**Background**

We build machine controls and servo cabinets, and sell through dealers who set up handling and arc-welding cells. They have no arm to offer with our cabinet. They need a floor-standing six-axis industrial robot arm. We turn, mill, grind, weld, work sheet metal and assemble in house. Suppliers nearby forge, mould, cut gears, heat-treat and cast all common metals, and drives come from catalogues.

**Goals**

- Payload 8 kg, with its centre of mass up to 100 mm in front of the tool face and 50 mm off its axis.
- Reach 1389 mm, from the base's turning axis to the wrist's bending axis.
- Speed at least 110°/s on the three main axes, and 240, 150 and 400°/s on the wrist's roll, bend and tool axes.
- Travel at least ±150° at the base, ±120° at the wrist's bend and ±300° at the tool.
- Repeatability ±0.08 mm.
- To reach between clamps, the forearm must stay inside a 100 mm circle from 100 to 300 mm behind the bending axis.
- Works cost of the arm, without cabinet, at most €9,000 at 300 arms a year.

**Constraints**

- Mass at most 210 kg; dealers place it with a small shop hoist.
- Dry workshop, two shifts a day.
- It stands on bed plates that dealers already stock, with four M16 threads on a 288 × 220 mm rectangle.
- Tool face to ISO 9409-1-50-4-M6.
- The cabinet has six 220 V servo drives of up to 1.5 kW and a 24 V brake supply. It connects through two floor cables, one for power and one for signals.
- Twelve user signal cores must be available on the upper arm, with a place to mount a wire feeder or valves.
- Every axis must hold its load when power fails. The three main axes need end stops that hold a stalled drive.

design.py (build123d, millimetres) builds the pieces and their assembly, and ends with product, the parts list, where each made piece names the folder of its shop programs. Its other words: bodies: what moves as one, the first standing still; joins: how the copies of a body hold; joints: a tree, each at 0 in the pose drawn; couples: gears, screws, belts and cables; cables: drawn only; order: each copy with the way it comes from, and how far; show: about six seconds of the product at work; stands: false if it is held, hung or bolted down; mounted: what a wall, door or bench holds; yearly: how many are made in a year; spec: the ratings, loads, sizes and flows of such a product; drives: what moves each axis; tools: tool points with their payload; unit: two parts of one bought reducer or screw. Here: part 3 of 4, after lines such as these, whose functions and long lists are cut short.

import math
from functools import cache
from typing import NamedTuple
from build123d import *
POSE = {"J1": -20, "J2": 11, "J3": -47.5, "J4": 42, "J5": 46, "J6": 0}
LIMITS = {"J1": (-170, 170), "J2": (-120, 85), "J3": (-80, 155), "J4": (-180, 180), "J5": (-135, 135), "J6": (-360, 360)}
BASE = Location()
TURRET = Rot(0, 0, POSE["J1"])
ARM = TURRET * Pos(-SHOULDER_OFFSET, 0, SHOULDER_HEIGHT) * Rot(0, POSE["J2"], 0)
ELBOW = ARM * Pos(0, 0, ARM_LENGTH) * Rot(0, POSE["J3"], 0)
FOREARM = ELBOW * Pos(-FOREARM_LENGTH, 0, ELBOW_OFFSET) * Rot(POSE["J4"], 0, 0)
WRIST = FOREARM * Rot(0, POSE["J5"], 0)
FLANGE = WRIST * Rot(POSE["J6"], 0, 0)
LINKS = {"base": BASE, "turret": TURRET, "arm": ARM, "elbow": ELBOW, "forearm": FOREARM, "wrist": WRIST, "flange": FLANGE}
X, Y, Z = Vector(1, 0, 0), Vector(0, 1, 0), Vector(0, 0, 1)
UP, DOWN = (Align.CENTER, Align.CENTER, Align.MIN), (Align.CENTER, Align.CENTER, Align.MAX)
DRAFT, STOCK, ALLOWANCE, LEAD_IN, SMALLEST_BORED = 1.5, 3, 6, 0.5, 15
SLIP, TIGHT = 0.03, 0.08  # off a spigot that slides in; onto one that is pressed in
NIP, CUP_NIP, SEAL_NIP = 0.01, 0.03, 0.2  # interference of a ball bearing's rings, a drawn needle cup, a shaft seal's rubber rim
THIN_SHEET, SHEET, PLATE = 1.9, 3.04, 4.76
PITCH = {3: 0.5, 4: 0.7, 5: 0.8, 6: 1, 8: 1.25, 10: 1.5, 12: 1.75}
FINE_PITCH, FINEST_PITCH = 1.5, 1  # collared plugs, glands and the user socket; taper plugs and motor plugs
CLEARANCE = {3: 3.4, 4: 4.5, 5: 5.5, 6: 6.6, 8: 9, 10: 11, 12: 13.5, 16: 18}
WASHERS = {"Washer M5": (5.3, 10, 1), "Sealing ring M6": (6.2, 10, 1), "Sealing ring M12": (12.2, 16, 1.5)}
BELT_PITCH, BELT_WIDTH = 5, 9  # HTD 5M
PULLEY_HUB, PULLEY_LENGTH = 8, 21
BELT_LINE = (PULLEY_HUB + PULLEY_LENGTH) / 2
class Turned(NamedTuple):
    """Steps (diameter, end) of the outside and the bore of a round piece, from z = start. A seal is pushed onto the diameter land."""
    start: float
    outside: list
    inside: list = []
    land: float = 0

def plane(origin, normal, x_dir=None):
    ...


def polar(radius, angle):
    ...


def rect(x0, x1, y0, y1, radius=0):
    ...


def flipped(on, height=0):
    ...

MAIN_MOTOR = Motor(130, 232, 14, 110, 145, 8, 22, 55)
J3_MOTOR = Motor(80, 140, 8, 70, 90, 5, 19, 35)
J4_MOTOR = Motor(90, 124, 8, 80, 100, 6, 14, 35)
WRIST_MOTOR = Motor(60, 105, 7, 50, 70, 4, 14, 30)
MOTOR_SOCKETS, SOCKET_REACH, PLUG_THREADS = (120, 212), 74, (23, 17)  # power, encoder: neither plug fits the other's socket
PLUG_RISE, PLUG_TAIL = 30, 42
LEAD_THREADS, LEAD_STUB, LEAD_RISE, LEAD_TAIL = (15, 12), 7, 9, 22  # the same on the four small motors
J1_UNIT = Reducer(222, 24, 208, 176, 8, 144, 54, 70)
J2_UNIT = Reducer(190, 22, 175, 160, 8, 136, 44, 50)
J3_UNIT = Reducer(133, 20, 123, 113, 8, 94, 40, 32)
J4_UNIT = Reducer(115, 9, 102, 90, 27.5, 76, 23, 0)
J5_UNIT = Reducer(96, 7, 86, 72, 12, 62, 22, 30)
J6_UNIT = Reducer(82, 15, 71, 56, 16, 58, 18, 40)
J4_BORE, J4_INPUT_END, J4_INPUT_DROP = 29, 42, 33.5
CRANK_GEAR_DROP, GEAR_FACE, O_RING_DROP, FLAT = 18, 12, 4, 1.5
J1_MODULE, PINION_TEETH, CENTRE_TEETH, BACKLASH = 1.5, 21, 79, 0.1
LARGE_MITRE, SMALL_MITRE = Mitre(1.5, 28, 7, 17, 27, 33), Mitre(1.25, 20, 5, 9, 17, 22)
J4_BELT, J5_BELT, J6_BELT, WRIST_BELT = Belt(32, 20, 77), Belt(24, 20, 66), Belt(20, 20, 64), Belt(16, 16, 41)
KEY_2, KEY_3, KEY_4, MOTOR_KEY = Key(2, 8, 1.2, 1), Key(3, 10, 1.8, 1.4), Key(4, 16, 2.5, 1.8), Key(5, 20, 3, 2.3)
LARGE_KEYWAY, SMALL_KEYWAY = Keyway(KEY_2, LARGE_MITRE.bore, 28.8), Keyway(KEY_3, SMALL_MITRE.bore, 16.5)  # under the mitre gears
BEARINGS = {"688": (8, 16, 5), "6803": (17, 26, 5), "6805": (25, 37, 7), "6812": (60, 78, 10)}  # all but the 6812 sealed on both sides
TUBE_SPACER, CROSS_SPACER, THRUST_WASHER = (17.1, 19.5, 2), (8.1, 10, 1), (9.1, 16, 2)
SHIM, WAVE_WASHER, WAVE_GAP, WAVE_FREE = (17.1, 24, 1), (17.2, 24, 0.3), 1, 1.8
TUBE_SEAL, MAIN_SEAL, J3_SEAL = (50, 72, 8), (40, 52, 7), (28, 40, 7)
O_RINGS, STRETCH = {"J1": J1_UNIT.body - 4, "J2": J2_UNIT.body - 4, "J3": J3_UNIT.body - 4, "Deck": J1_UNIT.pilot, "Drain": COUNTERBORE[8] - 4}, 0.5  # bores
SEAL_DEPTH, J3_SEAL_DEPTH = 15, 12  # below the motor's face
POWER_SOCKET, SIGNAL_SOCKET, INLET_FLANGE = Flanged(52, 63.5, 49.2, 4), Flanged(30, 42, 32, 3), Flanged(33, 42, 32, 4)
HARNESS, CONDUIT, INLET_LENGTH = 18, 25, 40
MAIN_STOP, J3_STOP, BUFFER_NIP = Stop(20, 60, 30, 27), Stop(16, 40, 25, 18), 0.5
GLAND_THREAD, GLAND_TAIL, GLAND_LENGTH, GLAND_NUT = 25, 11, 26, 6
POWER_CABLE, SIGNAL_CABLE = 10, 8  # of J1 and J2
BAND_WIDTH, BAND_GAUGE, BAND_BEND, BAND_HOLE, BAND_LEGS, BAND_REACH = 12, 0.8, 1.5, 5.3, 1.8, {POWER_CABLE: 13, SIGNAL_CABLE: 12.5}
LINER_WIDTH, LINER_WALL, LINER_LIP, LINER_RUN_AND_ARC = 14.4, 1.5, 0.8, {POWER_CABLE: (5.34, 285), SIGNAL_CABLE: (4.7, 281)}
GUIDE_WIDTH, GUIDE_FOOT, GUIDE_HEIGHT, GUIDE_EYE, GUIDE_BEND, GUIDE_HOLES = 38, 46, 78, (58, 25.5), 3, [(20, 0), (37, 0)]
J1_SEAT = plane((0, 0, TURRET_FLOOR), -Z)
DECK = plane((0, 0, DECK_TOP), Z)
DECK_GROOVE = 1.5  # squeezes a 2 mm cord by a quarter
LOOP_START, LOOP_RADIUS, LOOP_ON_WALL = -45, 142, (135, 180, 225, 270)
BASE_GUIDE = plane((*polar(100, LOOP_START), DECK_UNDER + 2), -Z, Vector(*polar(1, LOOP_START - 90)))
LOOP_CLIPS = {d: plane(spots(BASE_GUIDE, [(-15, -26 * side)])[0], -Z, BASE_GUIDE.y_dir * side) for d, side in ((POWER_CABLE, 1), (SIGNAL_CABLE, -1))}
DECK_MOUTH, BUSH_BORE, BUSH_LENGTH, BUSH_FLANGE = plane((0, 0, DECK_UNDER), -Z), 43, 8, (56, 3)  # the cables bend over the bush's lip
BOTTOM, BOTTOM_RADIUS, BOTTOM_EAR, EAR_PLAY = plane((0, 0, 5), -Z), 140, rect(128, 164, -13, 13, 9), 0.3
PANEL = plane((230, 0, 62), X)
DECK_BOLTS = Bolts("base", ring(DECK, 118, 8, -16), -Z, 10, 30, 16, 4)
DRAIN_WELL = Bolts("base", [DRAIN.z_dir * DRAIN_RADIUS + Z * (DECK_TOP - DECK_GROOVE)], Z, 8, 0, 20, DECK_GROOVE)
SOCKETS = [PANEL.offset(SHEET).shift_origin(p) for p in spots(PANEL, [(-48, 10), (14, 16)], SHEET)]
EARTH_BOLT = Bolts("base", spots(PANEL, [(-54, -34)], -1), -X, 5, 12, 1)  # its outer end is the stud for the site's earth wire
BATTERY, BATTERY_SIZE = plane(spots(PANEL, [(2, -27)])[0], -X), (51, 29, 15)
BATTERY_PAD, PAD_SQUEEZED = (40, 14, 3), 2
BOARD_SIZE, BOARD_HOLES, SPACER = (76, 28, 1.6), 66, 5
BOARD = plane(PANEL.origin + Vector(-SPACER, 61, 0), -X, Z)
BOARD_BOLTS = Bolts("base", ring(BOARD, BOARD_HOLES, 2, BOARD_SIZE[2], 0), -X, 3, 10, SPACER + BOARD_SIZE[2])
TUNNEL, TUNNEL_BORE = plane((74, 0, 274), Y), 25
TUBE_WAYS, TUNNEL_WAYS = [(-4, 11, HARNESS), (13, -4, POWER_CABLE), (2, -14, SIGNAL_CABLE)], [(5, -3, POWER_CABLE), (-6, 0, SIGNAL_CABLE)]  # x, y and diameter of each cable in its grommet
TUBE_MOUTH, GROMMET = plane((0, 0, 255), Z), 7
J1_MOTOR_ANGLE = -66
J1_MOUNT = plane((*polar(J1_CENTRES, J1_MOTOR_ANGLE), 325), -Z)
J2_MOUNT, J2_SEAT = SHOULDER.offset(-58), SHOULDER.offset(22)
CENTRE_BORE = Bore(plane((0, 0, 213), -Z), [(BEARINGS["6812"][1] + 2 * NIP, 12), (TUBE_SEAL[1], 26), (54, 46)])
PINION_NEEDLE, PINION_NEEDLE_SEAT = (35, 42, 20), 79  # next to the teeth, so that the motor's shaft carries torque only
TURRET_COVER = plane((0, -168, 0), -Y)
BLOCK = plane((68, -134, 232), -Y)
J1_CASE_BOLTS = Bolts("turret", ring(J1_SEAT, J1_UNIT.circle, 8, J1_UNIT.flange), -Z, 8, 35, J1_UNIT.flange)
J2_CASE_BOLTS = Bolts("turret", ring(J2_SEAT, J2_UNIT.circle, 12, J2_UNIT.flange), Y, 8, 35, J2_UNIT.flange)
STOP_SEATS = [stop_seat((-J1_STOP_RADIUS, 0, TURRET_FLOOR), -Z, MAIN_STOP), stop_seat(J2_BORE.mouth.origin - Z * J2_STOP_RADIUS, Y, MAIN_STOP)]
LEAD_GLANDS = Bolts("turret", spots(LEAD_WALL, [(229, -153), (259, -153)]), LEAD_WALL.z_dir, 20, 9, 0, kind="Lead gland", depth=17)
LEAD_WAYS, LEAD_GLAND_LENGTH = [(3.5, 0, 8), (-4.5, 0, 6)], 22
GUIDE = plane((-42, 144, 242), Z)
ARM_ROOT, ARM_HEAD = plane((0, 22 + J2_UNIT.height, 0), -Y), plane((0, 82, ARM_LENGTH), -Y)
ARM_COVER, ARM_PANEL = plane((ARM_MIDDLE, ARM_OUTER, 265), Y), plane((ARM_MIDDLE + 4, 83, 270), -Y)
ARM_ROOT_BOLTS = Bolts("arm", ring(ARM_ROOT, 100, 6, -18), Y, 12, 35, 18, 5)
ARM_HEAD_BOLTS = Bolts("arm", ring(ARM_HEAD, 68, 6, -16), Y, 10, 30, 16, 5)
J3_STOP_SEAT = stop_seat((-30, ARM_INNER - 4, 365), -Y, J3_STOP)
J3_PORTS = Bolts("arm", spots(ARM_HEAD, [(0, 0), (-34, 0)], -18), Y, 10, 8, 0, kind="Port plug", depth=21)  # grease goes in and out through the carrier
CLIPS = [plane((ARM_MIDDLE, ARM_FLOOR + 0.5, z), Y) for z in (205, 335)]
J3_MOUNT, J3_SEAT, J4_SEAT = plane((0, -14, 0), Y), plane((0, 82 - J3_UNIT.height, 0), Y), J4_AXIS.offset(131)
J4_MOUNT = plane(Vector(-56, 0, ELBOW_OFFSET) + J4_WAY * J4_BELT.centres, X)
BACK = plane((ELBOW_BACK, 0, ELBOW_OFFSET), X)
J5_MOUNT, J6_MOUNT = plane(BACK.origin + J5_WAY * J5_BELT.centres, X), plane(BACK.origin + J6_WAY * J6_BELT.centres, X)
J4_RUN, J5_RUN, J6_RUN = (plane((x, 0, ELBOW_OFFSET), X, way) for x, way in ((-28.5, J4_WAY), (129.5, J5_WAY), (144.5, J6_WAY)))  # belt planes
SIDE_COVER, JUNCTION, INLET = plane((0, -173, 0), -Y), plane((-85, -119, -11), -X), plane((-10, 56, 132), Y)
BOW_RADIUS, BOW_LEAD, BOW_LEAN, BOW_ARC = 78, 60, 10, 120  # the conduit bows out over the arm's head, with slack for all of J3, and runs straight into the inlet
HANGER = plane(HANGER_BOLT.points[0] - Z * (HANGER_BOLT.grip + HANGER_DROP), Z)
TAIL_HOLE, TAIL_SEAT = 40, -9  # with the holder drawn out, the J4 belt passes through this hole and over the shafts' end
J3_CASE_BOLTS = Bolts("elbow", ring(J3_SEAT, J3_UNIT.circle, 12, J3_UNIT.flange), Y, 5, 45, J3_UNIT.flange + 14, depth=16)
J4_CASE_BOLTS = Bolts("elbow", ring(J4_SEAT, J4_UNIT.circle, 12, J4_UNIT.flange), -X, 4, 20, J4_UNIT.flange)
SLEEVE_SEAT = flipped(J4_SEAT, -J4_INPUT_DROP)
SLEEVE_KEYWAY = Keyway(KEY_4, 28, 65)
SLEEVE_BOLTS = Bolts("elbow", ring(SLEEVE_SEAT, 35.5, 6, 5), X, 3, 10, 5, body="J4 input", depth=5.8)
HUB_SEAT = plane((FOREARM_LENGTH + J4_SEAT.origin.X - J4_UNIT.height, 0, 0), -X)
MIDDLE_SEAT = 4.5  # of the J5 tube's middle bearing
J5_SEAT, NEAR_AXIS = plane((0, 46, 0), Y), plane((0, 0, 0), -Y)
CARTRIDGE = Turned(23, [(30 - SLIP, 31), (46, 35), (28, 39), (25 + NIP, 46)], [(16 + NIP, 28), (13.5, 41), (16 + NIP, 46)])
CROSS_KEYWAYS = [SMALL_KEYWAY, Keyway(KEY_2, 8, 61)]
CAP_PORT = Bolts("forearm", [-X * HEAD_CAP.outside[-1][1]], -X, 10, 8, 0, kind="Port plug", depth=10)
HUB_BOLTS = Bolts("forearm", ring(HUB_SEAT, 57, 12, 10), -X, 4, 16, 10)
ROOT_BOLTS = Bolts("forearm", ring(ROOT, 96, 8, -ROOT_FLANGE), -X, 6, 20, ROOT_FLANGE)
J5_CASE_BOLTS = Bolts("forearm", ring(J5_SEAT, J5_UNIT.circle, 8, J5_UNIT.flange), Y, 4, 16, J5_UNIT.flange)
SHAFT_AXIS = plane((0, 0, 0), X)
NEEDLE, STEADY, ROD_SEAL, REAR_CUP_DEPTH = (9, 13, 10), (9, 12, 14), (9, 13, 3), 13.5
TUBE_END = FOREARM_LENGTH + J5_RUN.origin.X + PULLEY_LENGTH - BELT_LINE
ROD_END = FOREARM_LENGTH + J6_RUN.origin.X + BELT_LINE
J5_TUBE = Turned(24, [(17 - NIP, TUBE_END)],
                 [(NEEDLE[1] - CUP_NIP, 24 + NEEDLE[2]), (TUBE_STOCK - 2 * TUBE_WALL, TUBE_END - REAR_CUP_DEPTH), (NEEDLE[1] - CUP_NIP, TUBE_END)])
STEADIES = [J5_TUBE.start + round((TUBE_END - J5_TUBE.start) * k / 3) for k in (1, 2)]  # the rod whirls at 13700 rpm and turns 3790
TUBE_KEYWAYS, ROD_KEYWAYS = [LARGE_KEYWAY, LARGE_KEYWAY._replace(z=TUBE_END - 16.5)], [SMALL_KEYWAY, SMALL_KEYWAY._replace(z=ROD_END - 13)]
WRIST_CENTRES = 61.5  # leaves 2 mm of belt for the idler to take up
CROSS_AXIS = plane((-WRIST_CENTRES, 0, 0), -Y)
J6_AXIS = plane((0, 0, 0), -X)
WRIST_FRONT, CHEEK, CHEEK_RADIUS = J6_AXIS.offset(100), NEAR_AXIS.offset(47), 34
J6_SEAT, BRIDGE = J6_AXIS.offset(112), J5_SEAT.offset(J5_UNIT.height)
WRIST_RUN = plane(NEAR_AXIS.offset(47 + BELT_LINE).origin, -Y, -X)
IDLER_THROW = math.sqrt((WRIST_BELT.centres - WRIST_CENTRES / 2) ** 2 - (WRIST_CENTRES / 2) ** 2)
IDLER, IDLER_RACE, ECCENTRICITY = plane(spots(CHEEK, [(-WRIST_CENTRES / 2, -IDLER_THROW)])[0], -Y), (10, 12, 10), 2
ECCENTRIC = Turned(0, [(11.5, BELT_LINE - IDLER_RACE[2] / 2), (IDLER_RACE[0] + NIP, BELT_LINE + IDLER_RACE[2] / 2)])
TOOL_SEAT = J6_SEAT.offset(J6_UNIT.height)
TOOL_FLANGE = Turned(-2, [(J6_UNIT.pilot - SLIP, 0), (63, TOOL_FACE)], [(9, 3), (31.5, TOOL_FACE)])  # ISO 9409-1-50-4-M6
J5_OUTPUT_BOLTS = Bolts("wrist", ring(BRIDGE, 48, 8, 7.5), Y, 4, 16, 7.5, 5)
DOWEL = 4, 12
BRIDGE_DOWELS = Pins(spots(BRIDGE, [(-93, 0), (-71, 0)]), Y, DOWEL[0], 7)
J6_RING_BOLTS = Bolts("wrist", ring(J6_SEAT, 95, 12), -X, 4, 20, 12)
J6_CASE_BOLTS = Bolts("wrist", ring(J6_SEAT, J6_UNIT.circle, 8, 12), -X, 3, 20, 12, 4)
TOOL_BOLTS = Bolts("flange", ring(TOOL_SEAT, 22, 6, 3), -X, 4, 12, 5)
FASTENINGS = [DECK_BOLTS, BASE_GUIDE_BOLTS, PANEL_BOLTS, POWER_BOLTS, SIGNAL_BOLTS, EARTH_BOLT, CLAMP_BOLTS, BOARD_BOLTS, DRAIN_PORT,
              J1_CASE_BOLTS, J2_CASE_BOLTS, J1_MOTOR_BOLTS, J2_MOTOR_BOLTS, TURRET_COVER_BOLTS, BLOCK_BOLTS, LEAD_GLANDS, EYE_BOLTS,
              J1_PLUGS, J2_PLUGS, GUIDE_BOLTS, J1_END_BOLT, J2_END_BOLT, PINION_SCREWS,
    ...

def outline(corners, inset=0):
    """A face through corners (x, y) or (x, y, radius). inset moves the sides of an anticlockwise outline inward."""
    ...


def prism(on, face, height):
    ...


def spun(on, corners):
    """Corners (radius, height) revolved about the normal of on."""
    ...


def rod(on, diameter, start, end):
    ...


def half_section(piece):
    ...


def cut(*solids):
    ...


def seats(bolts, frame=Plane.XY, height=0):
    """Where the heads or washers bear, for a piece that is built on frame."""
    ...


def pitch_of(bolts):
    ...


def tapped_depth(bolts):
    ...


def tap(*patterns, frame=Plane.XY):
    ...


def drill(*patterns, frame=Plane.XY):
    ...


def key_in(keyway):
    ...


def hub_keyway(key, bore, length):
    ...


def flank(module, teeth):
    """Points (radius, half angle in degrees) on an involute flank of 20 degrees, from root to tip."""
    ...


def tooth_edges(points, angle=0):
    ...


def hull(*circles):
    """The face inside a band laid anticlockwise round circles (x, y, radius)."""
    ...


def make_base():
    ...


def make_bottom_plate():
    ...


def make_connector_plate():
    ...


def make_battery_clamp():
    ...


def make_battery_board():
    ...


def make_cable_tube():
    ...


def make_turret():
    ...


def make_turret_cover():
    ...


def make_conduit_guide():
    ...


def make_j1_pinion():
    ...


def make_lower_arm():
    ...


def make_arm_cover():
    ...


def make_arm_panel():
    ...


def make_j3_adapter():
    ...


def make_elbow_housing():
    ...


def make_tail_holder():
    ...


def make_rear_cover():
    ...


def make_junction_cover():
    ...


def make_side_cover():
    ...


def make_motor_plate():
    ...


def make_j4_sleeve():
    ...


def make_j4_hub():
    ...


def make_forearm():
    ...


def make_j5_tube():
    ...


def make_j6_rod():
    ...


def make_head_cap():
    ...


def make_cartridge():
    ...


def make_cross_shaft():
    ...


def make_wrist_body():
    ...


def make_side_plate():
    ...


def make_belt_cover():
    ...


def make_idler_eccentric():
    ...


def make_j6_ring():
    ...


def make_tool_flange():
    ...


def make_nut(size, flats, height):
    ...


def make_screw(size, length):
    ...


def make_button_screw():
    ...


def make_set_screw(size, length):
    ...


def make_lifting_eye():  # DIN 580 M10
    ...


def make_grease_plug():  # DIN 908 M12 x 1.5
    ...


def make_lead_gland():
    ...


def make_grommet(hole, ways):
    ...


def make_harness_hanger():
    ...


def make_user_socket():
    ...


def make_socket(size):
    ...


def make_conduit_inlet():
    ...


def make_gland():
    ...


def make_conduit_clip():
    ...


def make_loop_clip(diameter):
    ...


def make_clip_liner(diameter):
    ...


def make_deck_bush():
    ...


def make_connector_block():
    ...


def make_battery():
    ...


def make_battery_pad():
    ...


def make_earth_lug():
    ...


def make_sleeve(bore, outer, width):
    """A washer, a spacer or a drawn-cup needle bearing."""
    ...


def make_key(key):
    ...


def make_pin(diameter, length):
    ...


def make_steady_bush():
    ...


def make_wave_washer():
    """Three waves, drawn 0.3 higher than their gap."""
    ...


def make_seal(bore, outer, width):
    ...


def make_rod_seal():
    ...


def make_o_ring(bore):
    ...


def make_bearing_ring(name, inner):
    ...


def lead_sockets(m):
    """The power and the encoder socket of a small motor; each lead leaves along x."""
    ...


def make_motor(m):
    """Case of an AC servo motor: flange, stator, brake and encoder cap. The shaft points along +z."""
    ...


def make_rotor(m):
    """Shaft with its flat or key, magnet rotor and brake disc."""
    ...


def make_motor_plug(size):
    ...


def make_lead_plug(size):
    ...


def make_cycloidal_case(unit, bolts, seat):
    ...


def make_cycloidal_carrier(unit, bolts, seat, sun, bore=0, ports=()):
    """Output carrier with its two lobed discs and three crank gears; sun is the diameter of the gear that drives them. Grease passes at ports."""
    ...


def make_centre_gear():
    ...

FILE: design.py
def make_input_gear(m, hub):
    """It sits on the flat of the motor's shaft, under an end screw."""
    with BuildPart() as gear:
        revolve(half_section(Turned(5, [(hub, m.reach + 2), (20, m.reach + 18)], [(m.shaft, m.reach), (CLEARANCE[6], m.reach + 18)])), Axis.Z)
        add(prism(Plane.XY.offset(10), outline(rect(m.shaft / 2 - FLAT + SLIP, m.shaft / 2 + 1, -6, 6)), m.reach - 10))
    return gear.part


def make_wave_case(unit, bolts, seat, shaft):
    """Circular spline, outer race and input bearing of a strain wave unit."""
    with BuildPart() as case:
        add([rod(Plane.XY, unit.body - SLIP, -unit.below, unit.height - 3), rod(Plane.XY, unit.outer, 0, unit.flange)])
        chamfer(case.edges().filter_by(GeomType.CIRCLE).sort_by(Axis.Z)[0], LEAD_IN)
        cut(rod(Plane.XY, unit.output + 0.4, 5, unit.height), rod(Plane.XY, 0.7 * unit.body + 0.4, 3 - unit.below, 5))
        Hole(shaft / 2 + 0.1)
        drill(bolts, frame=seat)
    return case.part


def make_wave_output(unit, bolts, seat, bore=0):
    """Inner race with the flexspline's cup."""
    with BuildPart() as output:
        add([rod(Plane.XY, unit.output - SLIP, 5.2, unit.height), rod(Plane.XY, 0.7 * unit.body, 4 - unit.below, 6)])
        cut(rod(Plane.XY, 0.7 * unit.body - 2, -unit.below, 5.2))
        if unit is J5_UNIT:
            add(rod(Plane.XY, unit.pilot - SLIP, unit.height, unit.height + 4))
        if unit is J6_UNIT:
            cut(rod(Plane.XY, unit.pilot, unit.height + TOOL_FLANGE.start, unit.height))
        if bore:
            Hole(bore / 2)
        tap(bolts, frame=seat)
    return output.part


def make_wave_generator(unit, shaft, drop):
    with BuildPart() as generator:
        add([rod(Plane.XY, 0.7 * unit.body - 2.4, 3.2 - unit.below, 11 - unit.below), rod(Plane.XY, shaft - SLIP, -drop, 5)])
        if unit is J4_UNIT:
            add(rod(Plane.XY, J4_INPUT_END, -drop, -unit.below - 0.2))
            Hole(J4_BORE / 2)
            tap(SLEEVE_BOLTS, frame=J4_SEAT)
    return generator.part


def make_keyed_generator(unit, gear, keyway, apex):
    """A wave generator whose shaft has a key and a shoulder for a mitre gear; apex is the gear's, below the seat."""
    with BuildPart() as generator:
        add(make_wave_generator(unit, gear.bore, apex - keyway.z + keyway.key.length / 2 + 1))
        chamfer(generator.edges().sort_by(Axis.Z)[0], LEAD_IN)
        add([rod(Plane.XY, gear.bore + 5, gear.back - apex, -unit.below - 0.2), key_in(keyway._replace(z=keyway.z - apex))])
    return generator.part


def make_mitre_gear(g, key):
    """Straight mitre gear; the apex of its pitch cone is the origin."""
    r, root = g.module * g.teeth / 2, 1.2 * g.module / math.sqrt(2)
    cone = r * math.sqrt(2)
    toe = 1 - g.face / cone
    edges = tooth_edges(flank(g.module, g.teeth * math.sqrt(2)))
    heel = Wire(edges + [Edge.make_line(edges[-1] @ 1, edges[0] @ 0)]).moved(Plane((0, 0, 2 * r), X - Z, X + Z).location)
    tooth = Solid.make_loft([heel, heel.transform_geometry(Matrix([[toe, 0, 0, 0], [0, toe, 0, 0], [0, 0, toe, 0]]))], ruled=True)
    (r0, z0), (r1, z1) = (((r - root) * k, (r + root) * k) for k in (toe - 0.01, 1.01))
    with BuildPart() as gear:
        add(spun(Plane.XY, [(g.bore / 2, z0), (r0, z0), (r1, z1), (r1 - 1, z1 + 1), (g.hub / 2, z1 + 1), (g.hub / 2, g.back), (g.bore / 2, g.back)]))
        with PolarLocations(0, g.teeth):
            add(tooth)
        if g is LARGE_MITRE:  # the small gear's hub nests here
            cut(rod(Plane.XY, 20, 0, SMALL_MITRE.back + 1))
        cut(rod(plane((0, 0, g.back - 4), -X), 4, 0, g.hub))
        hub_keyway(key, g.bore, g.back)
    return gear.part


def pulley_radius(teeth):
    return teeth * BELT_PITCH / math.tau - 0.57


def make_toothed_wheel(teeth, bore, width):
    with BuildPart() as wheel:
        with BuildSketch():
            Circle(pulley_radius(teeth))
            with PolarLocations(pulley_radius(teeth), teeth):
                SlotOverall(4.3, 3.1, mode=Mode.SUBTRACT)
        extrude(amount=width)
        Hole(bore / 2)
    return wheel.part


def make_pulley(teeth, bore, key, flanged=False):
    """Only the driving pulley has flanges: the belt is hooked over it, then slid onto the driven one."""
    with BuildPart() as pulley:
        with Locations((0, 0, PULLEY_HUB)):
            add(make_toothed_wheel(teeth, bore, PULLEY_LENGTH - PULLEY_HUB))
        if flanged:
            with Locations((0, 0, PULLEY_HUB), (0, 0, PULLEY_LENGTH - 1)):
                Cylinder(pulley_radius(teeth) + 2.5, 1, align=UP)
        Cylinder(bore / 2 + 5, PULLEY_HUB, align=UP)
        Hole(bore / 2)
        hub_keyway(key, bore, PULLEY_LENGTH)
        cut(rod(plane((0, 0, PULLEY_HUB / 2), -X), 4, 0, bore + 5))
    return pulley.part


def make_belt(belt):
    """The band of a toothed belt; its teeth are left off"""
    others = [(WRIST_CENTRES, 0), (WRIST_CENTRES / 2, IDLER_THROW)] if belt is WRIST_BELT else [(belt.centres, 0)]

    def loop(height):
        return hull((0, 0, pulley_radius(belt.driven) + height), *[(x, y, pulley_radius(belt.driver) + height) for x, y in others])

    with BuildPart() as band:
        extrude(loop(1.74) - loop(0.02), BELT_WIDTH / 2, both=True)
    return band.part


# ================================================================ places
def on(link, seat, height=0):
    return link * seat.offset(height).location


def pulley_at(link, run, centre, way):
    """A pulley in the belt plane run, on the axis through centre; its hub trails behind way."""
    middle = centre + run.z_dir * (run.origin - centre).dot(run.z_dir)
    return on(link, plane(middle, way, Z if way.Y else Y), -BELT_LINE)


def label(bolts):
    return f"{bolts.kind} M{bolts.size}x{bolts.length}" if "crew" in bolts.kind else bolts.kind


def places(name):
    return [LINKS[b.link] * seat for b in FASTENINGS if label(b) == name for seat in seats(b, height=WASHERS[b.washer][2] if b.washer else 0)]


def washers(name):
    washer = make_sleeve(*WASHERS[name])
    return [LINKS[b.link] * seat * washer for b in FASTENINGS if b.washer == name for seat in seats(b)]


def stop_pin(place, stop):
    return place * Pos(0, 0, stop.proud - stop.length) * make_pin(stop.pin + 2 * NIP, stop.length)


def buffer(place, stop):
    return place * make_sleeve(stop.pin - BUFFER_NIP, stop.sleeve, stop.proud)


def keys(size):
    key = make_key(size)
    return [on(shaft, keyway.floor) * key for shaft, keyway in KEYED.values() if keyway.key is size]


def screws(size, length):
    screw = make_screw(size, length)
    return [place * screw for place in places(f"Screw M{size}x{length}")]


CROSS_AXES = [on(FOREARM, NEAR_AXIS), on(WRIST, CROSS_AXIS)]
SHAFTS = on(FOREARM, SHAFT_AXIS)
HALF_LARGE, HALF_SMALL = Rot(0, 0, 180 / LARGE_MITRE.teeth), Rot(0, 0, 180 / SMALL_MITRE.teeth)
CROSS_SHAFTS = [CROSS_AXES[0] * Rot(0, 0, -90) * HALF_SMALL, CROSS_AXES[1] * Rot(0, 0, -90)]
PULLEYS = {  # place, bore, body
    "Motor pulley-1": (pulley_at(ELBOW, J4_RUN, J4_MOUNT.origin, X), J4_MOTOR.shaft, "J4 rotor"),
    "Motor pulley-2": (pulley_at(ELBOW, J5_RUN, J5_MOUNT.origin, -X), WRIST_MOTOR.shaft, "J5 rotor"),
    "Motor pulley-3": (pulley_at(ELBOW, J6_RUN, J6_MOUNT.origin, X), WRIST_MOTOR.shaft, "J6 rotor"),
    "J4 pulley-1": (pulley_at(ELBOW, J4_RUN, BACK.origin, X), SLEEVE_KEYWAY.shaft, "J4 input"),
    "J5 pulley-1": (SHAFTS * Pos(0, 0, TUBE_END - PULLEY_LENGTH), LARGE_KEYWAY.shaft, "J5 shaft"),
    "J6 pulley-1": (on(SHAFTS, flipped(Plane.XY, ROD_END)), SMALL_KEYWAY.shaft, "J6 shaft"),
    "Head pulley-1": (CROSS_SHAFTS[0] * Pos(0, 0, -CHEEK.origin.Y), CROSS_KEYWAYS[1].shaft, "J6 head shaft"),
    "Wrist pulley-1": (CROSS_SHAFTS[1] * Pos(0, 0, -CHEEK.origin.Y), CROSS_KEYWAYS[1].shaft, "J6 wrist shaft"),
}
MITRES = {  # place, size, body
    "Large mitre gear-1": (SHAFTS, LARGE_MITRE, "J5 shaft"),
    "Large mitre gear-2": (on(FOREARM, flipped(NEAR_AXIS)) * HALF_LARGE, LARGE_MITRE, "J5 input"),
    "Small mitre gear-1": (SHAFTS, SMALL_MITRE, "J6 shaft"),
    "Small mitre gear-2": (CROSS_SHAFTS[0], SMALL_MITRE, "J6 head shaft"),
    "Small mitre gear-3": (CROSS_SHAFTS[1], SMALL_MITRE, "J6 wrist shaft"),
    "Small mitre gear-4": (on(WRIST, J6_AXIS, WRIST_CENTRES) * HALF_SMALL, SMALL_MITRE, "J6 input"),
}
KEYED = {  # shaft and keyway; the key carries the torque, and the set screw only keeps the hub in place. Motors and reducers come with their keys.
    "J4 pulley-1": (on(ELBOW, SLEEVE_SEAT), SLEEVE_KEYWAY),
    "Large mitre gear-1": (SHAFTS, TUBE_KEYWAYS[0]), "J5 pulley-1": (SHAFTS, TUBE_KEYWAYS[1]),
    "Small mitre gear-1": (SHAFTS, ROD_KEYWAYS[0]), "J6 pulley-1": (SHAFTS, ROD_KEYWAYS[1]),
    "Small mitre gear-2": (CROSS_SHAFTS[0], CROSS_KEYWAYS[0]), "Head pulley-1": (CROSS_SHAFTS[0], CROSS_KEYWAYS[1]),
    "Small mitre gear-3": (CROSS_SHAFTS[1], CROSS_KEYWAYS[0]), "Wrist pulley-1": (CROSS_SHAFTS[1], CROSS_KEYWAYS[1]),
}
SET_SCREWS = {name: (on(place, plane((-bore / 2 - 4, 0, PULLEY_HUB / 2), -X)), body) for name, (place, bore, body) in PULLEYS.items()}
SET_SCREWS |= {name: (on(place, plane((-g.bore / 2 - 4, 0, g.back - 4), -X)), body) for name, (place, g, body) in MITRES.items()}
PLUGS = [on(TURRET, mount) * plane((0, SOCKET_REACH, -z), Y, tail).location  # power and encoder in turn
         for mount, tails in ((J1_MOUNT, (Z, X + Z)), (J2_MOUNT, (X, X + Z))) for z, tail in zip(MOTOR_SOCKETS, tails)]
LEAD_PLUGS = [on(on(ELBOW, mount), socket) for mount, motor in ((J3_MOUNT, J3_MOTOR), (J4_MOUNT, J4_MOTOR), (J5_MOUNT, WRIST_MOTOR), (J6_MOUNT, WRIST_MOTOR))
              for socket in lead_sockets(motor)]
STOPS = [link * seats(seat)[0] for link, seat in zip((TURRET, TURRET, ARM), (*STOP_SEATS, J3_STOP_SEAT))]
EARTH_LUG = seats(EARTH_BOLT, height=-1)[0] * Rot(0, 0, 30)
SMALL_BEARINGS = [axis * Pos(0, 0, z) for axis in CROSS_AXES for z in (CARTRIDGE.start, CARTRIDGE.inside[1][1])]
TUBE_BEARINGS = [SHAFTS * Pos(0, 0, 35), on(ELBOW, BACK, TAIL_SEAT), on(FOREARM, HUB_SEAT, MIDDLE_SEAT)]
TUBE_SPACERS = [SHAFTS * Pos(0, 0, LARGE_MITRE.back), on(ELBOW, BACK, TAIL_SEAT + BEARINGS["6803"][2])]
SHIMS = [TUBE_SPACERS[1] * Pos(0, 0, TUBE_SPACER[2] + z) for z in (0, SHIM[2] + WAVE_GAP)]
CROSS_SPACERS = [axis * Pos(0, 0, z) for axis in CROSS_AXES for z in (SMALL_MITRE.back, CARTRIDGE.outside[-1][1])]
GUIDES = [on(BASE, BASE_GUIDE), on(TURRET, GUIDE)]
GLANDS = [on(guide, plane((0, 0, GUIDE_EYE[0]), -X)) for guide in GUIDES]
EARTH_STUD = plane(EARTH_BOLT.points[0], X).offset(EARTH_BOLT.grip + SHEET)
SUPPORT_BEARING = CROSS_AXES[0] * Pos(0, 0, CARTRIDGE.outside[2][1])
J2_OUTPUT, J3_OUTPUT, J4_OUTPUT = flipped(ARM_ROOT, J2_UNIT.height), flipped(ARM_HEAD, J3_UNIT.height), HUB_SEAT.offset(-J4_UNIT.height)
CENTRE_GEAR_TURN = Rot(0, 0, -J1_MOTOR_ANGLE + (180 + (180 - J1_MOTOR_ANGLE) * PINION_TEETH) / CENTRE_TEETH)  # a gap meets the pinion's tooth

if __name__ == "__main__":
    main_motor, main_rotor, wrist_motor, wrist_rotor = make_motor(MAIN_MOTOR), make_rotor(MAIN_MOTOR), make_motor(WRIST_MOTOR), make_rotor(WRIST_MOTOR)
    large_mitre, small_mitre = make_mitre_gear(LARGE_MITRE, KEY_2), make_mitre_gear(SMALL_MITRE, KEY_3)
    motor_pulley, set_screw, button_screw = make_pulley(J4_BELT.driver, J4_MOTOR.shaft, MOTOR_KEY, True), make_set_screw(4, 4), make_button_screw()
    assembly = Compound(children=[
        BASE * make_base(),  # Base-1
        on(BASE, DECK) * make_cable_tube(),  # Cable tube-1
        on(BASE, DECK_MOUTH) * make_deck_bush(),  # Deck bush-1
        on(BASE, LOOP_CLIPS[POWER_CABLE]) * make_loop_clip(POWER_CABLE),  # Large loop clip-1
        on(BASE, LOOP_CLIPS[SIGNAL_CABLE]) * make_loop_clip(SIGNAL_CABLE),  # Small loop clip-1
        on(BASE, LOOP_CLIPS[POWER_CABLE]) * make_clip_liner(POWER_CABLE),  # Large clip liner-1
        on(BASE, LOOP_CLIPS[SIGNAL_CABLE]) * make_clip_liner(SIGNAL_CABLE),  # Small clip liner-1
        on(BASE, BOTTOM) * make_bottom_plate(),  # Bottom plate-1
        on(BASE, PANEL) * make_connector_plate(),  # Connector plate-1
        on(BASE, SOCKETS[0]) * make_socket(POWER_SOCKET),  # Power socket-1
        on(BASE, SOCKETS[1]) * make_socket(SIGNAL_SOCKET),  # Signal socket-1
        on(BASE, BATTERY) * make_battery_pad(),  # Battery pad-1
        on(BASE, BATTERY, PAD_SQUEEZED) * make_battery(),  # Battery pack-1
        on(BASE, BATTERY) * make_battery_clamp(),  # Battery clamp-1
        on(BASE, BOARD) * make_battery_board(),  # Battery board-1
        *[place * make_sleeve(3.2, 6, SPACER) for place in seats(BOARD_BOLTS, height=-BOARD_BOLTS.grip)],  # Board spacer
        EARTH_LUG * make_earth_lug(),  # Earth lug-1
        on(BASE, EARTH_STUD) * make_nut(5, 8, 4.7),  # Earth nut-1
        on(BASE, DECK, -DECK_GROOVE / 2) * make_o_ring(O_RINGS["Deck"]),  # Deck O-ring-1
        seats(DRAIN_WELL, height=DECK_GROOVE / 2)[0] * make_o_ring(O_RINGS["Drain"]),  # Drain O-ring-1
        on(BASE, J1_SEAT) * make_cycloidal_carrier(J1_UNIT, DECK_BOLTS, J1_SEAT, 64, 57, DRAIN_WELL.points),  # J1 reducer carrier-1
        on(TURRET, J1_SEAT) * make_cycloidal_case(J1_UNIT, J1_CASE_BOLTS, J1_SEAT),  # J1 reducer case-1
        on(TURRET, J1_SEAT) * CENTRE_GEAR_TURN * make_centre_gear(),  # J1 centre gear-1
        on(TURRET, J1_SEAT, -O_RING_DROP) * make_o_ring(O_RINGS["J1"] + STRETCH),  # J1 O-ring-1
        TURRET * make_turret(),  # Turret-1
        on(TURRET, CENTRE_BORE.mouth, -CENTRE_BORE.steps[1][1]) * make_seal(*TUBE_SEAL),  # Tube seal-1
        on(TURRET, flipped(CENTRE_BORE.mouth), 1) * make_bearing_ring("6812", True),  # Centre bearing inner-1
        on(TURRET, flipped(CENTRE_BORE.mouth), 1) * make_bearing_ring("6812", False),  # Centre bearing outer-1
        on(TURRET, J1_MOUNT, PINION_NEEDLE_SEAT) * make_sleeve(PINION_NEEDLE[0] + 0.04, *PINION_NEEDLE[1:]),  # Pinion bearing-1
        on(TURRET, TUBE_MOUTH) * make_grommet(CENTRE_BORE.steps[2][0], TUBE_WAYS),  # Tube grommet-1
        on(TURRET, TUNNEL) * make_grommet(TUNNEL_BORE, TUNNEL_WAYS),  # Tunnel grommet-1
        *[on(TURRET, mount, SEAL_DEPTH - MAIN_SEAL[2]) * make_seal(*MAIN_SEAL) for mount in (J1_MOUNT, J2_MOUNT)],  # Motor seal
        *[on(TURRET, mount) * main_motor for mount in (J1_MOUNT, J2_MOUNT)],  # Main motor
        *[on(TURRET, mount) * main_rotor for mount in (J1_MOUNT, J2_MOUNT)],  # Main rotor
        *[place * make_motor_plug(PLUG_THREADS[0]) for place in PLUGS[::2]],  # Motor plug
        *[place * make_motor_plug(PLUG_THREADS[1]) for place in PLUGS[1::2]],  # Encoder plug
        on(TURRET, J1_MOUNT) * make_j1_pinion(),  # J1 pinion-1
        *[stop_pin(place, MAIN_STOP) for place in STOPS[:2]],  # Stop pin
        *[buffer(place, MAIN_STOP) for place in STOPS[:2]],  # Stop bush
        stop_pin(STOPS[2], J3_STOP),  # Buffer pin-1
        buffer(STOPS[2], J3_STOP),  # Buffer-1
        on(TURRET, BLOCK) * make_connector_block(),  # Connector block-1
        on(TURRET, TURRET_COVER) * make_turret_cover(),  # Turret cover-1
        *[place * make_conduit_guide() for place in GUIDES],  # Conduit guide
        *[place * make_gland() for place in GLANDS],  # Gland
        *[place * Pos(0, 0, -SHEET - GLAND_NUT) * make_nut(GLAND_THREAD, 32, GLAND_NUT) for place in GLANDS],  # Gland nut
        on(TURRET, J2_SEAT) * make_cycloidal_case(J2_UNIT, J2_CASE_BOLTS, J2_SEAT),  # J2 reducer case-1
        on(ARM, J2_OUTPUT) * make_cycloidal_carrier(J2_UNIT, ARM_ROOT_BOLTS, J2_OUTPUT, 20),  # J2 reducer carrier-1
        on(TURRET, J2_MOUNT) * make_input_gear(MAIN_MOTOR, MAIN_SEAL[0]),  # J2 input gear-1
        on(TURRET, J2_SEAT, -O_RING_DROP) * make_o_ring(O_RINGS["J2"] + STRETCH),  # J2 O-ring-1

        ARM * make_lower_arm(),  # Lower arm-1
        on(ARM, ARM_COVER) * make_arm_cover(),  # Arm cover-1
        on(ARM, ARM_PANEL) * make_arm_panel(),  # Arm panel-1
        *[on(ARM, clip) * make_conduit_clip() for clip in CLIPS],  # Conduit clip
        on(ELBOW, INLET) * make_conduit_inlet(),  # Conduit inlet-1
        on(ELBOW, HANGER) * make_harness_hanger(),  # Harness hanger-1
        *[place * make_lead_plug(LEAD_THREADS[0]) for place in LEAD_PLUGS[::2]],  # Small motor plug
        *[place * make_lead_plug(LEAD_THREADS[1]) for place in LEAD_PLUGS[1::2]],  # Small encoder plug
        on(ELBOW, J3_SEAT) * make_cycloidal_case(J3_UNIT, J3_CASE_BOLTS, J3_SEAT),  # J3 reducer case-1
        on(ARM, J3_OUTPUT) * make_cycloidal_carrier(J3_UNIT, ARM_HEAD_BOLTS, J3_OUTPUT, 20, ports=J3_PORTS.points),  # J3 reducer carrier-1
        on(ELBOW, J3_MOUNT) * make_input_gear(J3_MOTOR, J3_SEAL[0]),  # J3 input gear-1
        on(ELBOW, J3_SEAT, -O_RING_DROP) * make_o_ring(O_RINGS["J3"] + STRETCH),  # J3 O-ring-1
        ELBOW * make_elbow_housing(),  # Elbow housing-1
        on(ELBOW, J3_MOUNT, J3_SEAL_DEPTH - J3_SEAL[2]) * make_seal(*J3_SEAL),  # J3 seal-1
        on(ELBOW, J3_MOUNT) * make_j3_adapter(),  # J3 adapter-1
        on(ELBOW, J3_MOUNT) * make_motor(J3_MOTOR),  # J3 motor-1
        on(ELBOW, J3_MOUNT) * make_rotor(J3_MOTOR),  # J3 rotor-1
        on(ELBOW, J4_MOUNT) * make_motor(J4_MOTOR),  # J4 motor-1
        on(ELBOW, J4_MOUNT) * make_rotor(J4_MOTOR),  # J4 rotor-1
        *[on(ELBOW, mount) * wrist_motor for mount in (J5_MOUNT, J6_MOUNT)],  # Wrist motor
        *[on(ELBOW, mount) * wrist_rotor for mount in (J5_MOUNT, J6_MOUNT)],  # Wrist rotor
        *[on(ELBOW, mount) * make_motor_plate() for mount in (J5_MOUNT, J6_MOUNT)],  # Motor plate
        on(ELBOW, SIDE_COVER) * make_side_cover(),  # Side cover-1
        on(ELBOW, BACK) * make_rear_cover(),  # Rear cover-1
        on(ELBOW, JUNCTION) * make_junction_cover(),  # Junction cover-1
        on(ELBOW, J4_SEAT) * make_wave_case(J4_UNIT, J4_CASE_BOLTS, J4_SEAT, 35),  # J4 reducer case-1
        on(FOREARM, J4_OUTPUT) * make_wave_output(J4_UNIT, HUB_BOLTS, J4_OUTPUT, J4_BORE),  # J4 reducer output-1
        on(ELBOW, J4_SEAT) * make_wave_generator(J4_UNIT, 35, J4_INPUT_DROP),  # J4 wave generator-1
        on(ELBOW, SLEEVE_SEAT) * make_j4_sleeve(),  # J4 sleeve-1
        on(FOREARM, HUB_SEAT) * make_j4_hub(),  # J4 hub-1
        FOREARM * make_forearm(),  # Forearm-1
        SHAFTS * make_j5_tube(),  # J5 tube-1
        SHAFTS * make_j6_rod(),  # J6 rod-1
        *[SHAFTS * Pos(0, 0, z) * make_sleeve(NEEDLE[0] + 0.04, *NEEDLE[1:]) for z in (J5_TUBE.start, TUBE_END - REAR_CUP_DEPTH)],  # Needle bearing
        *[SHAFTS * Pos(0, 0, z) * make_steady_bush() for z in STEADIES],  # Steady bush
        SHAFTS * Pos(0, 0, TUBE_END - REAR_CUP_DEPTH + NEEDLE[2]) * make_rod_seal(),  # Rod seal-1
        *[place * make_bearing_ring("6803", True) for place in TUBE_BEARINGS],  # Tube bearing inner
        *[place * make_bearing_ring("6803", False) for place in TUBE_BEARINGS],  # Tube bearing outer
        on(ELBOW, BACK) * make_tail_holder(),  # Tail holder-1
        *[place * make_sleeve(*TUBE_SPACER) for place in TUBE_SPACERS],  # Tube spacer
        *[place * make_sleeve(*SHIM) for place in SHIMS],  # Shim
        SHIMS[1] * Pos(0, 0, -WAVE_GAP / 2) * make_wave_washer(),  # Wave washer-1
        *[SHAFTS * Pos(0, 0, z) * make_sleeve(*THRUST_WASHER) for z in (SMALL_MITRE.back, TUBE_END)],  # Thrust washer
        *[place * make_sleeve(*CROSS_SPACER) for place in CROSS_SPACERS],  # Cross spacer
        on(FOREARM, J6_AXIS) * make_head_cap(),  # Head cap-1
        *[place * make_cartridge() for place in CROSS_AXES],  # Cartridge
        *[place * make_cross_shaft() for place in CROSS_SHAFTS],  # Cross shaft
        *[place * make_bearing_ring("688", True) for place in SMALL_BEARINGS],  # Cross bearing inner
        *[place * make_bearing_ring("688", False) for place in SMALL_BEARINGS],  # Cross bearing outer
        SUPPORT_BEARING * make_bearing_ring("6805", True),  # Support bearing inner-1
        SUPPORT_BEARING * make_bearing_ring("6805", False),  # Support bearing outer-1
        on(FOREARM, J5_SEAT) * make_wave_case(J5_UNIT, J5_CASE_BOLTS, J5_SEAT, LARGE_MITRE.bore),  # J5 reducer case-1
        on(WRIST, J5_SEAT) * make_wave_output(J5_UNIT, J5_OUTPUT_BOLTS, J5_SEAT),  # J5 reducer output-1
        on(FOREARM, J5_SEAT) * HALF_LARGE * make_keyed_generator(J5_UNIT, LARGE_MITRE, LARGE_KEYWAY, J5_SEAT.origin.Y),  # J5 wave generator-1
        WRIST * make_wrist_body(),  # Wrist body-1
        on(WRIST, BRIDGE) * make_side_plate(),  # Side plate-1
        *[WRIST * seat * make_pin(*DOWEL) for seat in seats(BRIDGE_DOWELS, height=-BRIDGE_DOWELS.depth)],  # Dowel
        on(WRIST, IDLER) * make_idler_eccentric(),  # Idler eccentric-1
        on(WRIST, IDLER, ECCENTRIC.outside[0][1]) * make_sleeve(*IDLER_RACE),  # Idler race-1
        on(WRIST, IDLER, ECCENTRIC.outside[0][1]) * make_toothed_wheel(WRIST_BELT.driver, IDLER_RACE[1] + 0.2, IDLER_RACE[2]),  # Idler wheel-1
        on(WRIST, CHEEK) * make_belt_cover(),  # Belt cover-1
        on(WRIST, WRIST_FRONT) * make_j6_ring(),  # J6 ring-1
        on(WRIST, J6_SEAT) * make_wave_case(J6_UNIT, J6_CASE_BOLTS, J6_SEAT, SMALL_MITRE.bore),  # J6 reducer case-1
        on(FLANGE, J6_SEAT) * make_wave_output(J6_UNIT, TOOL_BOLTS, J6_SEAT),  # J6 reducer output-1
        on(WRIST, J6_SEAT) * HALF_SMALL * make_keyed_generator(J6_UNIT, SMALL_MITRE, SMALL_KEYWAY, -J6_SEAT.origin.X - WRIST_CENTRES),  # J6 wave generator-1
        on(FLANGE, TOOL_SEAT) * make_tool_flange(),  # Tool flange-1
        *[place * large_mitre for place, size, _ in MITRES.values() if size is LARGE_MITRE],  # Large mitre gear
        *[place * small_mitre for place, size, _ in MITRES.values() if size is SMALL_MITRE],  # Small mitre gear
        *[PULLEYS[f"Motor pulley-{k}"][0] * motor_pulley for k in (1, 2, 3)],  # Motor pulley
        PULLEYS["J4 pulley-1"][0] * make_pulley(J4_BELT.driven, SLEEVE_KEYWAY.shaft, KEY_4),  # J4 pulley-1
        PULLEYS["J5 pulley-1"][0] * make_pulley(J5_BELT.driven, LARGE_KEYWAY.shaft, KEY_2),  # J5 pulley-1
        PULLEYS["J6 pulley-1"][0] * make_pulley(J6_BELT.driven, SMALL_KEYWAY.shaft, KEY_3),  # J6 pulley-1
        PULLEYS["Head pulley-1"][0] * make_pulley(WRIST_BELT.driver, CROSS_KEYWAYS[1].shaft, KEY_2, True),  # Head pulley-1
        PULLEYS["Wrist pulley-1"][0] * make_pulley(WRIST_BELT.driven, CROSS_KEYWAYS[1].shaft, KEY_2),  # Wrist pulley-1
        *keys(KEY_2),  # Key 2x8
        *keys(KEY_3),  # Key 3x10
        *keys(KEY_4),  # Key 4x16
        on(ELBOW, J4_RUN) * make_belt(J4_BELT),  # J4 belt-1
        on(ELBOW, J5_RUN) * make_belt(J5_BELT),  # J5 belt-1
        on(ELBOW, J6_RUN) * make_belt(J6_BELT),  # J6 belt-1
        on(WRIST, WRIST_RUN) * make_belt(WRIST_BELT),  # Wrist belt-1
        *[place * make_lifting_eye() for place in places("Lifting eye")],  # Lifting eye
        *[place * make_grease_plug() for place in places("Grease plug")],  # Grease plug
        *[place * make_set_screw(CAP_PORT.size, CAP_PORT.length) for place in places("Port plug")],  # Port plug
        *[place * make_lead_gland() for place in places("Lead gland")],  # Lead gland
        *[place * make_user_socket() for place in places("User socket")],  # User socket
        *[place * set_screw for place, _ in SET_SCREWS.values()],  # Set screw M4x4
        *[place * make_set_screw(6, 8) for place in places("Set screw M6x8")],  # Set screw M6x8
        *[place * button_screw for place in places("Button screw M4x10")],  # Button screw M4x10
        *washers("Washer M5"),  # Washer M5
        *washers("Sealing ring M6"),  # Sealing ring M6
        *washers("Sealing ring M12"),  # Sealing ring M12
        *screws(3, 5),  # Screw M3x5
        *screws(3, 6),  # Screw M3x6
        *screws(3, 10),  # Screw M3x10
        *screws(3, 20),  # Screw M3x20
        *screws(3, 30),  # Screw M3x30
        *screws(4, 6),  # Screw M4x6
        *screws(4, 12),  # Screw M4x12
        *screws(4, 16),  # Screw M4x16
        *screws(4, 20),  # Screw M4x20
        *screws(4, 35),  # Screw M4x35
        *screws(5, 12),  # Screw M5x12
        *screws(5, 16),  # Screw M5x16
        *screws(5, 45),  # Screw M5x45
        *screws(6, 20),  # Screw M6x20
        *screws(6, 25),  # Screw M6x25
        *screws(6, 30),  # Screw M6x30
        *screws(8, 25),  # Screw M8x25
        *screws(8, 35),  # Screw M8x35
        *screws(10, 30),  # Screw M10x30
        *screws(12, 35),  # Screw M12x35
    ])


# ================================================================ product
ORANGE, BLACK = "#d27a45 paint", "#161618 paint"
PAINTED_OVER = label(ROOT_BOLTS), label(J6_RING_BOLTS)


def names(bolts, piece=label):
    """The copies of one pattern of screws."""
    before = FASTENINGS[:[b is bolts for b in FASTENINGS].index(True)]
    first = sum(len(b.points) for b in before if piece(b) == piece(bolts))
    return [f"{piece(bolts)}-{first + k + 1}" for k in range(len(bolts.points))]


def washer_names(bolts):
    return names(bolts, lambda b: b.washer) if bolts.washer else []


def copies(piece, *numbers):
    return [f"{piece}-{n}" for n in numbers]


def point(place, *xyz):
    return list((place * Pos(*xyz)).position)


def way(place, direction=Z):
    return list(((place * Pos(direction)).position - place.position).normalized())


def moves(place, *steps):
    return [list((place * Pos(*step)).position - place.position) for step in steps]


def made(folder, material, finish):
    return {"folder": folder, "material": material, "finish": finish}


def bought(name, material, finish, grams, threads=()):
    return {"bought": name, "material": material, "finish": finish, "grams": grams} | ({"threads": list(threads)} if threads else {})


def thread(size, pitch, start, end, male=False):
    return {"male": male, "d": size, "pitch": pitch, "from": list(start), "to": list(end)}


def tapped(bolts, frame):
    return [thread(bolts.size, PITCH[bolts.size], s.position, point(s, 0, 0, -tapped_depth(bolts))) for s in seats(bolts, frame, -bolts.grip)]


def stud(bolts):
    return [thread(bolts.size, pitch_of(bolts), (0, 0, 0), (0, 0, -bolts.length), True)]


def shaft_thread(motor):
    return [thread(6, 1, (0, 0, motor.reach), (0, 0, motor.reach - 16))]


def socket_threads(motor):
    return [thread(size, FINEST_PITCH, socket.offset(LEAD_STUB).origin, socket.origin, True) for socket, size in zip(lead_sockets(motor), LEAD_THREADS)]


def hinge(name, parent, body, place):
    limits = {"range": [end - POSE[name] for end in LIMITS[name]]} if name in LIMITS else {}
    return {"name": name, "type": "hinge", "on": parent, "moves": body, "at": list(place.position), "axis": way(place)} | limits


def spindle(body, parent, place):
    return hinge(body, parent, body, place)


def put(what, place=None, travel=0):
    """A step of assembly; the pieces come down the z axis of place, or up it if travel is negative."""
    step = {"put": [what] if isinstance(what, str) else what}
    return step | ({"from": way(place, Z * travel), "travel": abs(travel)} if travel else {})


def drive(bolts):
    return put(names(bolts), LINKS[bolts.link] * seats(bolts)[0], bolts.length + bolts.sink + 2)


def drive_on_washers(bolts, travel=0):
    place = LINKS[bolts.link] * seats(bolts)[0]
    return [put(pieces, place, travel or bolts.length + bolts.sink + 2) for pieces in (washer_names(bolts), names(bolts))]


def gland(k):
    return [put(f"Gland-{k}", GLANDS[k - 1], 14), put(f"Gland nut-{k}", GLANDS[k - 1], -12)]


def set_screw_of(hub):
    return f"Set screw M4x4-{list(SET_SCREWS).index(hub) + 1}"


def key_of(hub):
    key = KEYED[hub][1].key
    return f"Key {key.width}x{key.length}-{[name for name, (_, keyway) in KEYED.items() if keyway.key is key].index(hub) + 1}"


def fix(hub, travel):
    """The key is laid in, the pulley or mitre gear goes on its shaft, and its set screw is tightened."""
    key = [put(key_of(hub), on(KEYED[hub][0], KEYED[hub][1].floor), 4)] if hub in KEYED else []
    return [*key, put(hub, (PULLEYS | MITRES)[hub][0], travel), put(set_screw_of(hub), SET_SCREWS[hub][0], 8)]


def group(name, steps, place, travel):
    return [{"group": name, "steps": steps}, put("@" + name, place, travel)]


def bearing(kind, number):
    return [f"{kind} bearing inner-{number}", f"{kind} bearing outer-{number}"]


def cartridge(k, bolts):
    axis = CROSS_AXES[k - 1]
    steps = [put(f"Cross shaft-{k}"), put(f"Cross spacer-{2 * k - 1}", axis, 50), put(bearing("Cross", 2 * k - 1), axis, 50),
             put(f"Cartridge-{k}", axis, 50), put(bearing("Cross", 2 * k), axis, 30), *fix(f"Small mitre gear-{k + 1}", -20)]
    return [*group(f"cartridge {k}", steps, axis, 50), drive(bolts)]


def plug_in(k, *detour):
    """Both plugs of small motor k; detour is the rest of their way out of the elbow."""
    return [{"put": [f"Small {kind} plug-{k}"], "path": moves(place, (0, 0, 10)) + moves(ELBOW, *detour)}
            for kind, place in zip(("motor", "encoder"), LEAD_PLUGS[2 * k - 2:])]


def wrist_drive(k, mount, motor_screws, plate_screws, pulley_travel):
    """The leads are drawn out through the motor's window and plugged in before it goes home."""
    place = on(ELBOW, mount)
    steps = [put([f"Wrist motor-{k}", f"Wrist rotor-{k}"]), put(f"Motor plate-{k}", place, 40), drive(motor_screws),
             *fix(f"Motor pulley-{k + 1}", pulley_travel), *plug_in(k + 2)]
    return [*group(f"wrist motor {k}", steps, place, 140), *drive_on_washers(plate_screws)]


def via(link, *stations):
    """Stations (point, direction) of a cable, in the frame of link."""
    return [[link, point(LINKS[link], *p), way(LINKS[link], Vector(d))] for p, d in stations]


def along(link, place, start, end):
    """Two stations on the z axis of place."""
    return [[link, point(place, 0, 0, z), way(place, Z * (end - start))] for z in (start, end)]


def cable(diameter, finish, *runs):
    return {"d": diameter, "finish": finish, "through": [station for run in runs for station in run]}


def through(grommet, ways, k, start, end):
    return along("turret", grommet * Pos(*ways[k][:2]), start, end)


def through_clip(diameter):
    middle = LOOP_CLIPS[diameter].offset(diameter / 2 + LINER_WALL + BAND_GAUGE).origin
    return along("base", on(BASE, plane(middle, BASE_GUIDE.x_dir)), -LINER_WIDTH / 2, LINER_WIDTH / 2)


def round_vault(diameter, *beneath):
    """A cable of the J1 loop along the wall; it lies on the bottom plate, or on the cables beneath it."""
    height = BOTTOM.origin.Z + sum(beneath) + diameter / 2
    return via("base", *[((*polar(LOOP_RADIUS - diameter / 2, LOOP_START - turn), height), polar(1, LOOP_START - turn - 90)) for turn in LOOP_ON_WALL])


def elbow_bow():
    out = Z.rotate(Axis.Y, BOW_LEAN)
    centre = INLET.offset(INLET_LENGTH + BOW_LEAD).origin - out * BOW_RADIUS
    return via("elbow", *[(centre + (out * c + Y * s) * BOW_RADIUS, out * s - Y * c) for c, s in (polar(1, angle) for angle in range(BOW_ARC, -1, -20))])


def main_lead(k, *stations):
    """From the connector block through its gland to plug k of the J1 and J2 motors."""
    return cable(LEAD_WAYS[k % 2][2], "#55604f rubber", via("turret", ((49, -149 - 8 * (k % 2), 243 - 14 * (k // 2)), Z * 1.2 - X if k < 2 else -X)),
                 through(places("Lead gland")[1 - k // 2], LEAD_WAYS, k % 2, -LEAD_GLANDS.length, LEAD_GLAND_LENGTH), via("turret", *stations),
                 [["turret", point(PLUGS[k], PLUG_TAIL, 0, PLUG_RISE), way(PLUGS[k], -X)]])


def elbow_lead(k, start, *stations):
    """From start (x, z) in the harness's end to plug k of the small motors."""
    return cable(6 - k % 2, "black rubber", via("elbow", (FAN_OUT + (start[0], 0, start[1]), -Y), *stations),
                 [["elbow", point(LEAD_PLUGS[k], LEAD_TAIL, 0, LEAD_RISE), way(LEAD_PLUGS[k], -X)]])


SERVO_130 = "AC servo motor, 130 frame, 1.5 kW, 6 N m, 3000 rpm top, with 24 V brake and 17-bit absolute encoder"
SERVO_80 = "AC servo motor, 80 frame, 750 W, 2.4 N m, 3000 rpm, with 24 V brake and 17-bit absolute encoder"
SERVO_90 = "AC servo motor, 90 frame, 400 W, 1.3 N m, 4500 rpm top, with 24 V brake and 17-bit absolute encoder"
SERVO_60 = "AC servo motor, 60 frame, 200 W, 0.64 N m, 5000 rpm top, with 24 V brake and 17-bit absolute encoder"
J1_REDUCER = "cycloidal reducer, hollow, size 50C, 32.54 to 1, 490 N m, with centre gear and main bearings"
J2_REDUCER = "cycloidal reducer, size 60, 121 to 1, 600 N m, with input gear and main bearings"
J3_REDUCER = "cycloidal reducer, size 25, 121 to 1, 245 N m, with input gear and main bearings"
J4_REDUCER = "strain wave reducer, hollow unit size 25 with crossed roller bearing, 50 to 1, 39 N m"
J5_REDUCER = "strain wave reducer, flat unit size 20 with keyed input shaft and crossed roller bearing, 80 to 1, 24 N m"
J6_REDUCER = "strain wave reducer, flat unit size 17 with keyed input shaft and crossed roller bearing, 50 to 1, 11 N m"
BELT_IDLER = "toothed idler pulley HTD 5M, 16 teeth, 10 wide, on two sealed ball bearings of bore 10"
P_CLIP = {d: f"P-clip {d} mm, band {BAND_WIDTH} wide, rubber-lined steel, M5" for d in LOOP_CLIPS}

PIECES = {
    "Base": made("base", "cast iron", BLACK),
    "Cable tube": made("cable_tube", "steel C45", "bright steel"),
    "Connector plate": made("connector_plate", "mild steel S235", BLACK),
    "Battery clamp": made("battery_clamp", "galvanised steel DX51D", "zinc steel"),
    "Battery board": made("battery_board", "FR4", "green plastic"),
    "Turret": made("turret", "cast iron", ORANGE),
    "J1 pinion": made("j1_pinion", "case-hardening steel 16MnCr5", "bright steel"),
    "Turret cover": made("turret_cover", "aluminium 5052-H32", ORANGE),
    "Conduit guide": made("conduit_guide", "mild steel S235", ORANGE),
    "Lower arm": made("lower_arm", "ductile iron", ORANGE),
    "Arm cover": made("arm_cover", "aluminium 5052-H32", ORANGE),
    "Arm panel": made("arm_panel", "aluminium 5052-H32", ORANGE),
    "Elbow housing": made("elbow_housing", "aluminium A356", ORANGE),
    "J3 adapter": made("j3_adapter", "aluminium 6061-T6", "aluminium"),
    "Motor plate": made("motor_plate", "mild steel S235", "blackened steel"),
    "Side cover": made("side_cover", "aluminium 5052-H32", ORANGE),
    "Rear cover": made("rear_cover", "aluminium A356", ORANGE),
    "Junction cover": made("junction_cover", "aluminium A356", ORANGE),
    "J4 sleeve": made("j4_sleeve", "steel C45", "bright steel"),
    "J4 hub": made("j4_hub", "steel C45", ORANGE),
    "Forearm": made("forearm", "aluminium A356", ORANGE),
    "J5 tube": made("j5_tube", "steel C45", "bright steel"),
    "J6 rod": made("j6_rod", "hardened shaft steel", "bright steel"),
    "Head cap": made("head_cap", "aluminium 6061-T6", ORANGE),
    "Cartridge": made("cartridge", "steel C45", "bright steel"),
    "Cross shaft": made("cross_shaft", "steel C45", "bright steel"),
    "Wrist body": made("wrist_body", "aluminium A356", ORANGE),
    "Side plate": made("side_plate", "aluminium 6061-T6", ORANGE),
    "Belt cover": made("belt_cover", "aluminium 6061-T6", ORANGE),
    "J6 ring": made("j6_ring", "aluminium 6061-T6", ORANGE),
    "Tool flange": made("tool_flange", "steel C45", "blackened steel"),
    "Tail holder": made("tail_holder", "steel C45", "bright steel"),
    "Idler eccentric": made("idler_eccentric", "steel C45", "bright steel"),
    "Bottom plate": made("bottom_plate", "galvanised steel DX51D", "zinc steel"),
    "Main motor": bought(SERVO_130, "steel", BLACK, 7400,
                         [thread(size, FINEST_PITCH, (0, SOCKET_REACH + 10, -z), (0, SOCKET_REACH, -z), True) for z, size in zip(MOTOR_SOCKETS, PLUG_THREADS)]),
    "Main rotor": bought(SERVO_130, "steel", "bright steel", 2800, shaft_thread(MAIN_MOTOR)),
    "J3 motor": bought(SERVO_80, "steel", BLACK, 2600, socket_threads(J3_MOTOR)),
    "J3 rotor": bought(SERVO_80, "steel", "bright steel", 800, shaft_thread(J3_MOTOR)),
    "J4 motor": bought(SERVO_90, "steel", BLACK, 2400, socket_threads(J4_MOTOR)),

    "J4 rotor": bought(SERVO_90, "steel", "bright steel", 700),
    "Wrist motor": bought(SERVO_60, "steel", BLACK, 1050, socket_threads(WRIST_MOTOR)),
    "Wrist rotor": bought(SERVO_60, "steel", "bright steel", 350),
    "J1 reducer case": bought(J1_REDUCER, "alloy steel", "grey steel", 5700),
    "J1 reducer carrier": bought(J1_REDUCER, "alloy steel", "bright steel", 7200, tapped(DECK_BOLTS, J1_SEAT)),
    "J1 centre gear": bought(J1_REDUCER, "alloy steel", "bright steel", 1000),
    "J2 reducer case": bought(J2_REDUCER, "alloy steel", "grey steel", 3100),
    "J2 reducer carrier": bought(J2_REDUCER, "alloy steel", "bright steel", 5800, tapped(ARM_ROOT_BOLTS, J2_OUTPUT)),
    "J2 input gear": bought(J2_REDUCER, "alloy steel", "bright steel", 280),
    "J3 reducer case": bought(J3_REDUCER, "alloy steel", "grey steel", 1400),
    "J3 reducer carrier": bought(J3_REDUCER, "alloy steel", "bright steel", 2400, tapped(ARM_HEAD_BOLTS, J3_OUTPUT)),
    "J3 input gear": bought(J3_REDUCER, "alloy steel", "bright steel", 120),
    "J4 reducer case": bought(J4_REDUCER, "alloy steel", "grey steel", 1250),
    "J4 reducer output": bought(J4_REDUCER, "bearing steel", "bright steel", 550, tapped(HUB_BOLTS, J4_OUTPUT)),
    "J4 wave generator": bought(J4_REDUCER, "alloy steel", "bright steel", 240, tapped(SLEEVE_BOLTS, J4_SEAT)),
    "J5 reducer case": bought(J5_REDUCER, "alloy steel", "grey steel", 480),
    "J5 reducer output": bought(J5_REDUCER, "bearing steel", "bright steel", 350, tapped(J5_OUTPUT_BOLTS, J5_SEAT)),
    "J5 wave generator": bought(J5_REDUCER, "alloy steel", "bright steel", 120),
    "J6 reducer case": bought(J6_REDUCER, "alloy steel", "#4a4d50 paint", 480),
    "J6 reducer output": bought(J6_REDUCER, "bearing steel", "grey steel", 280, tapped(TOOL_BOLTS, J6_SEAT)),
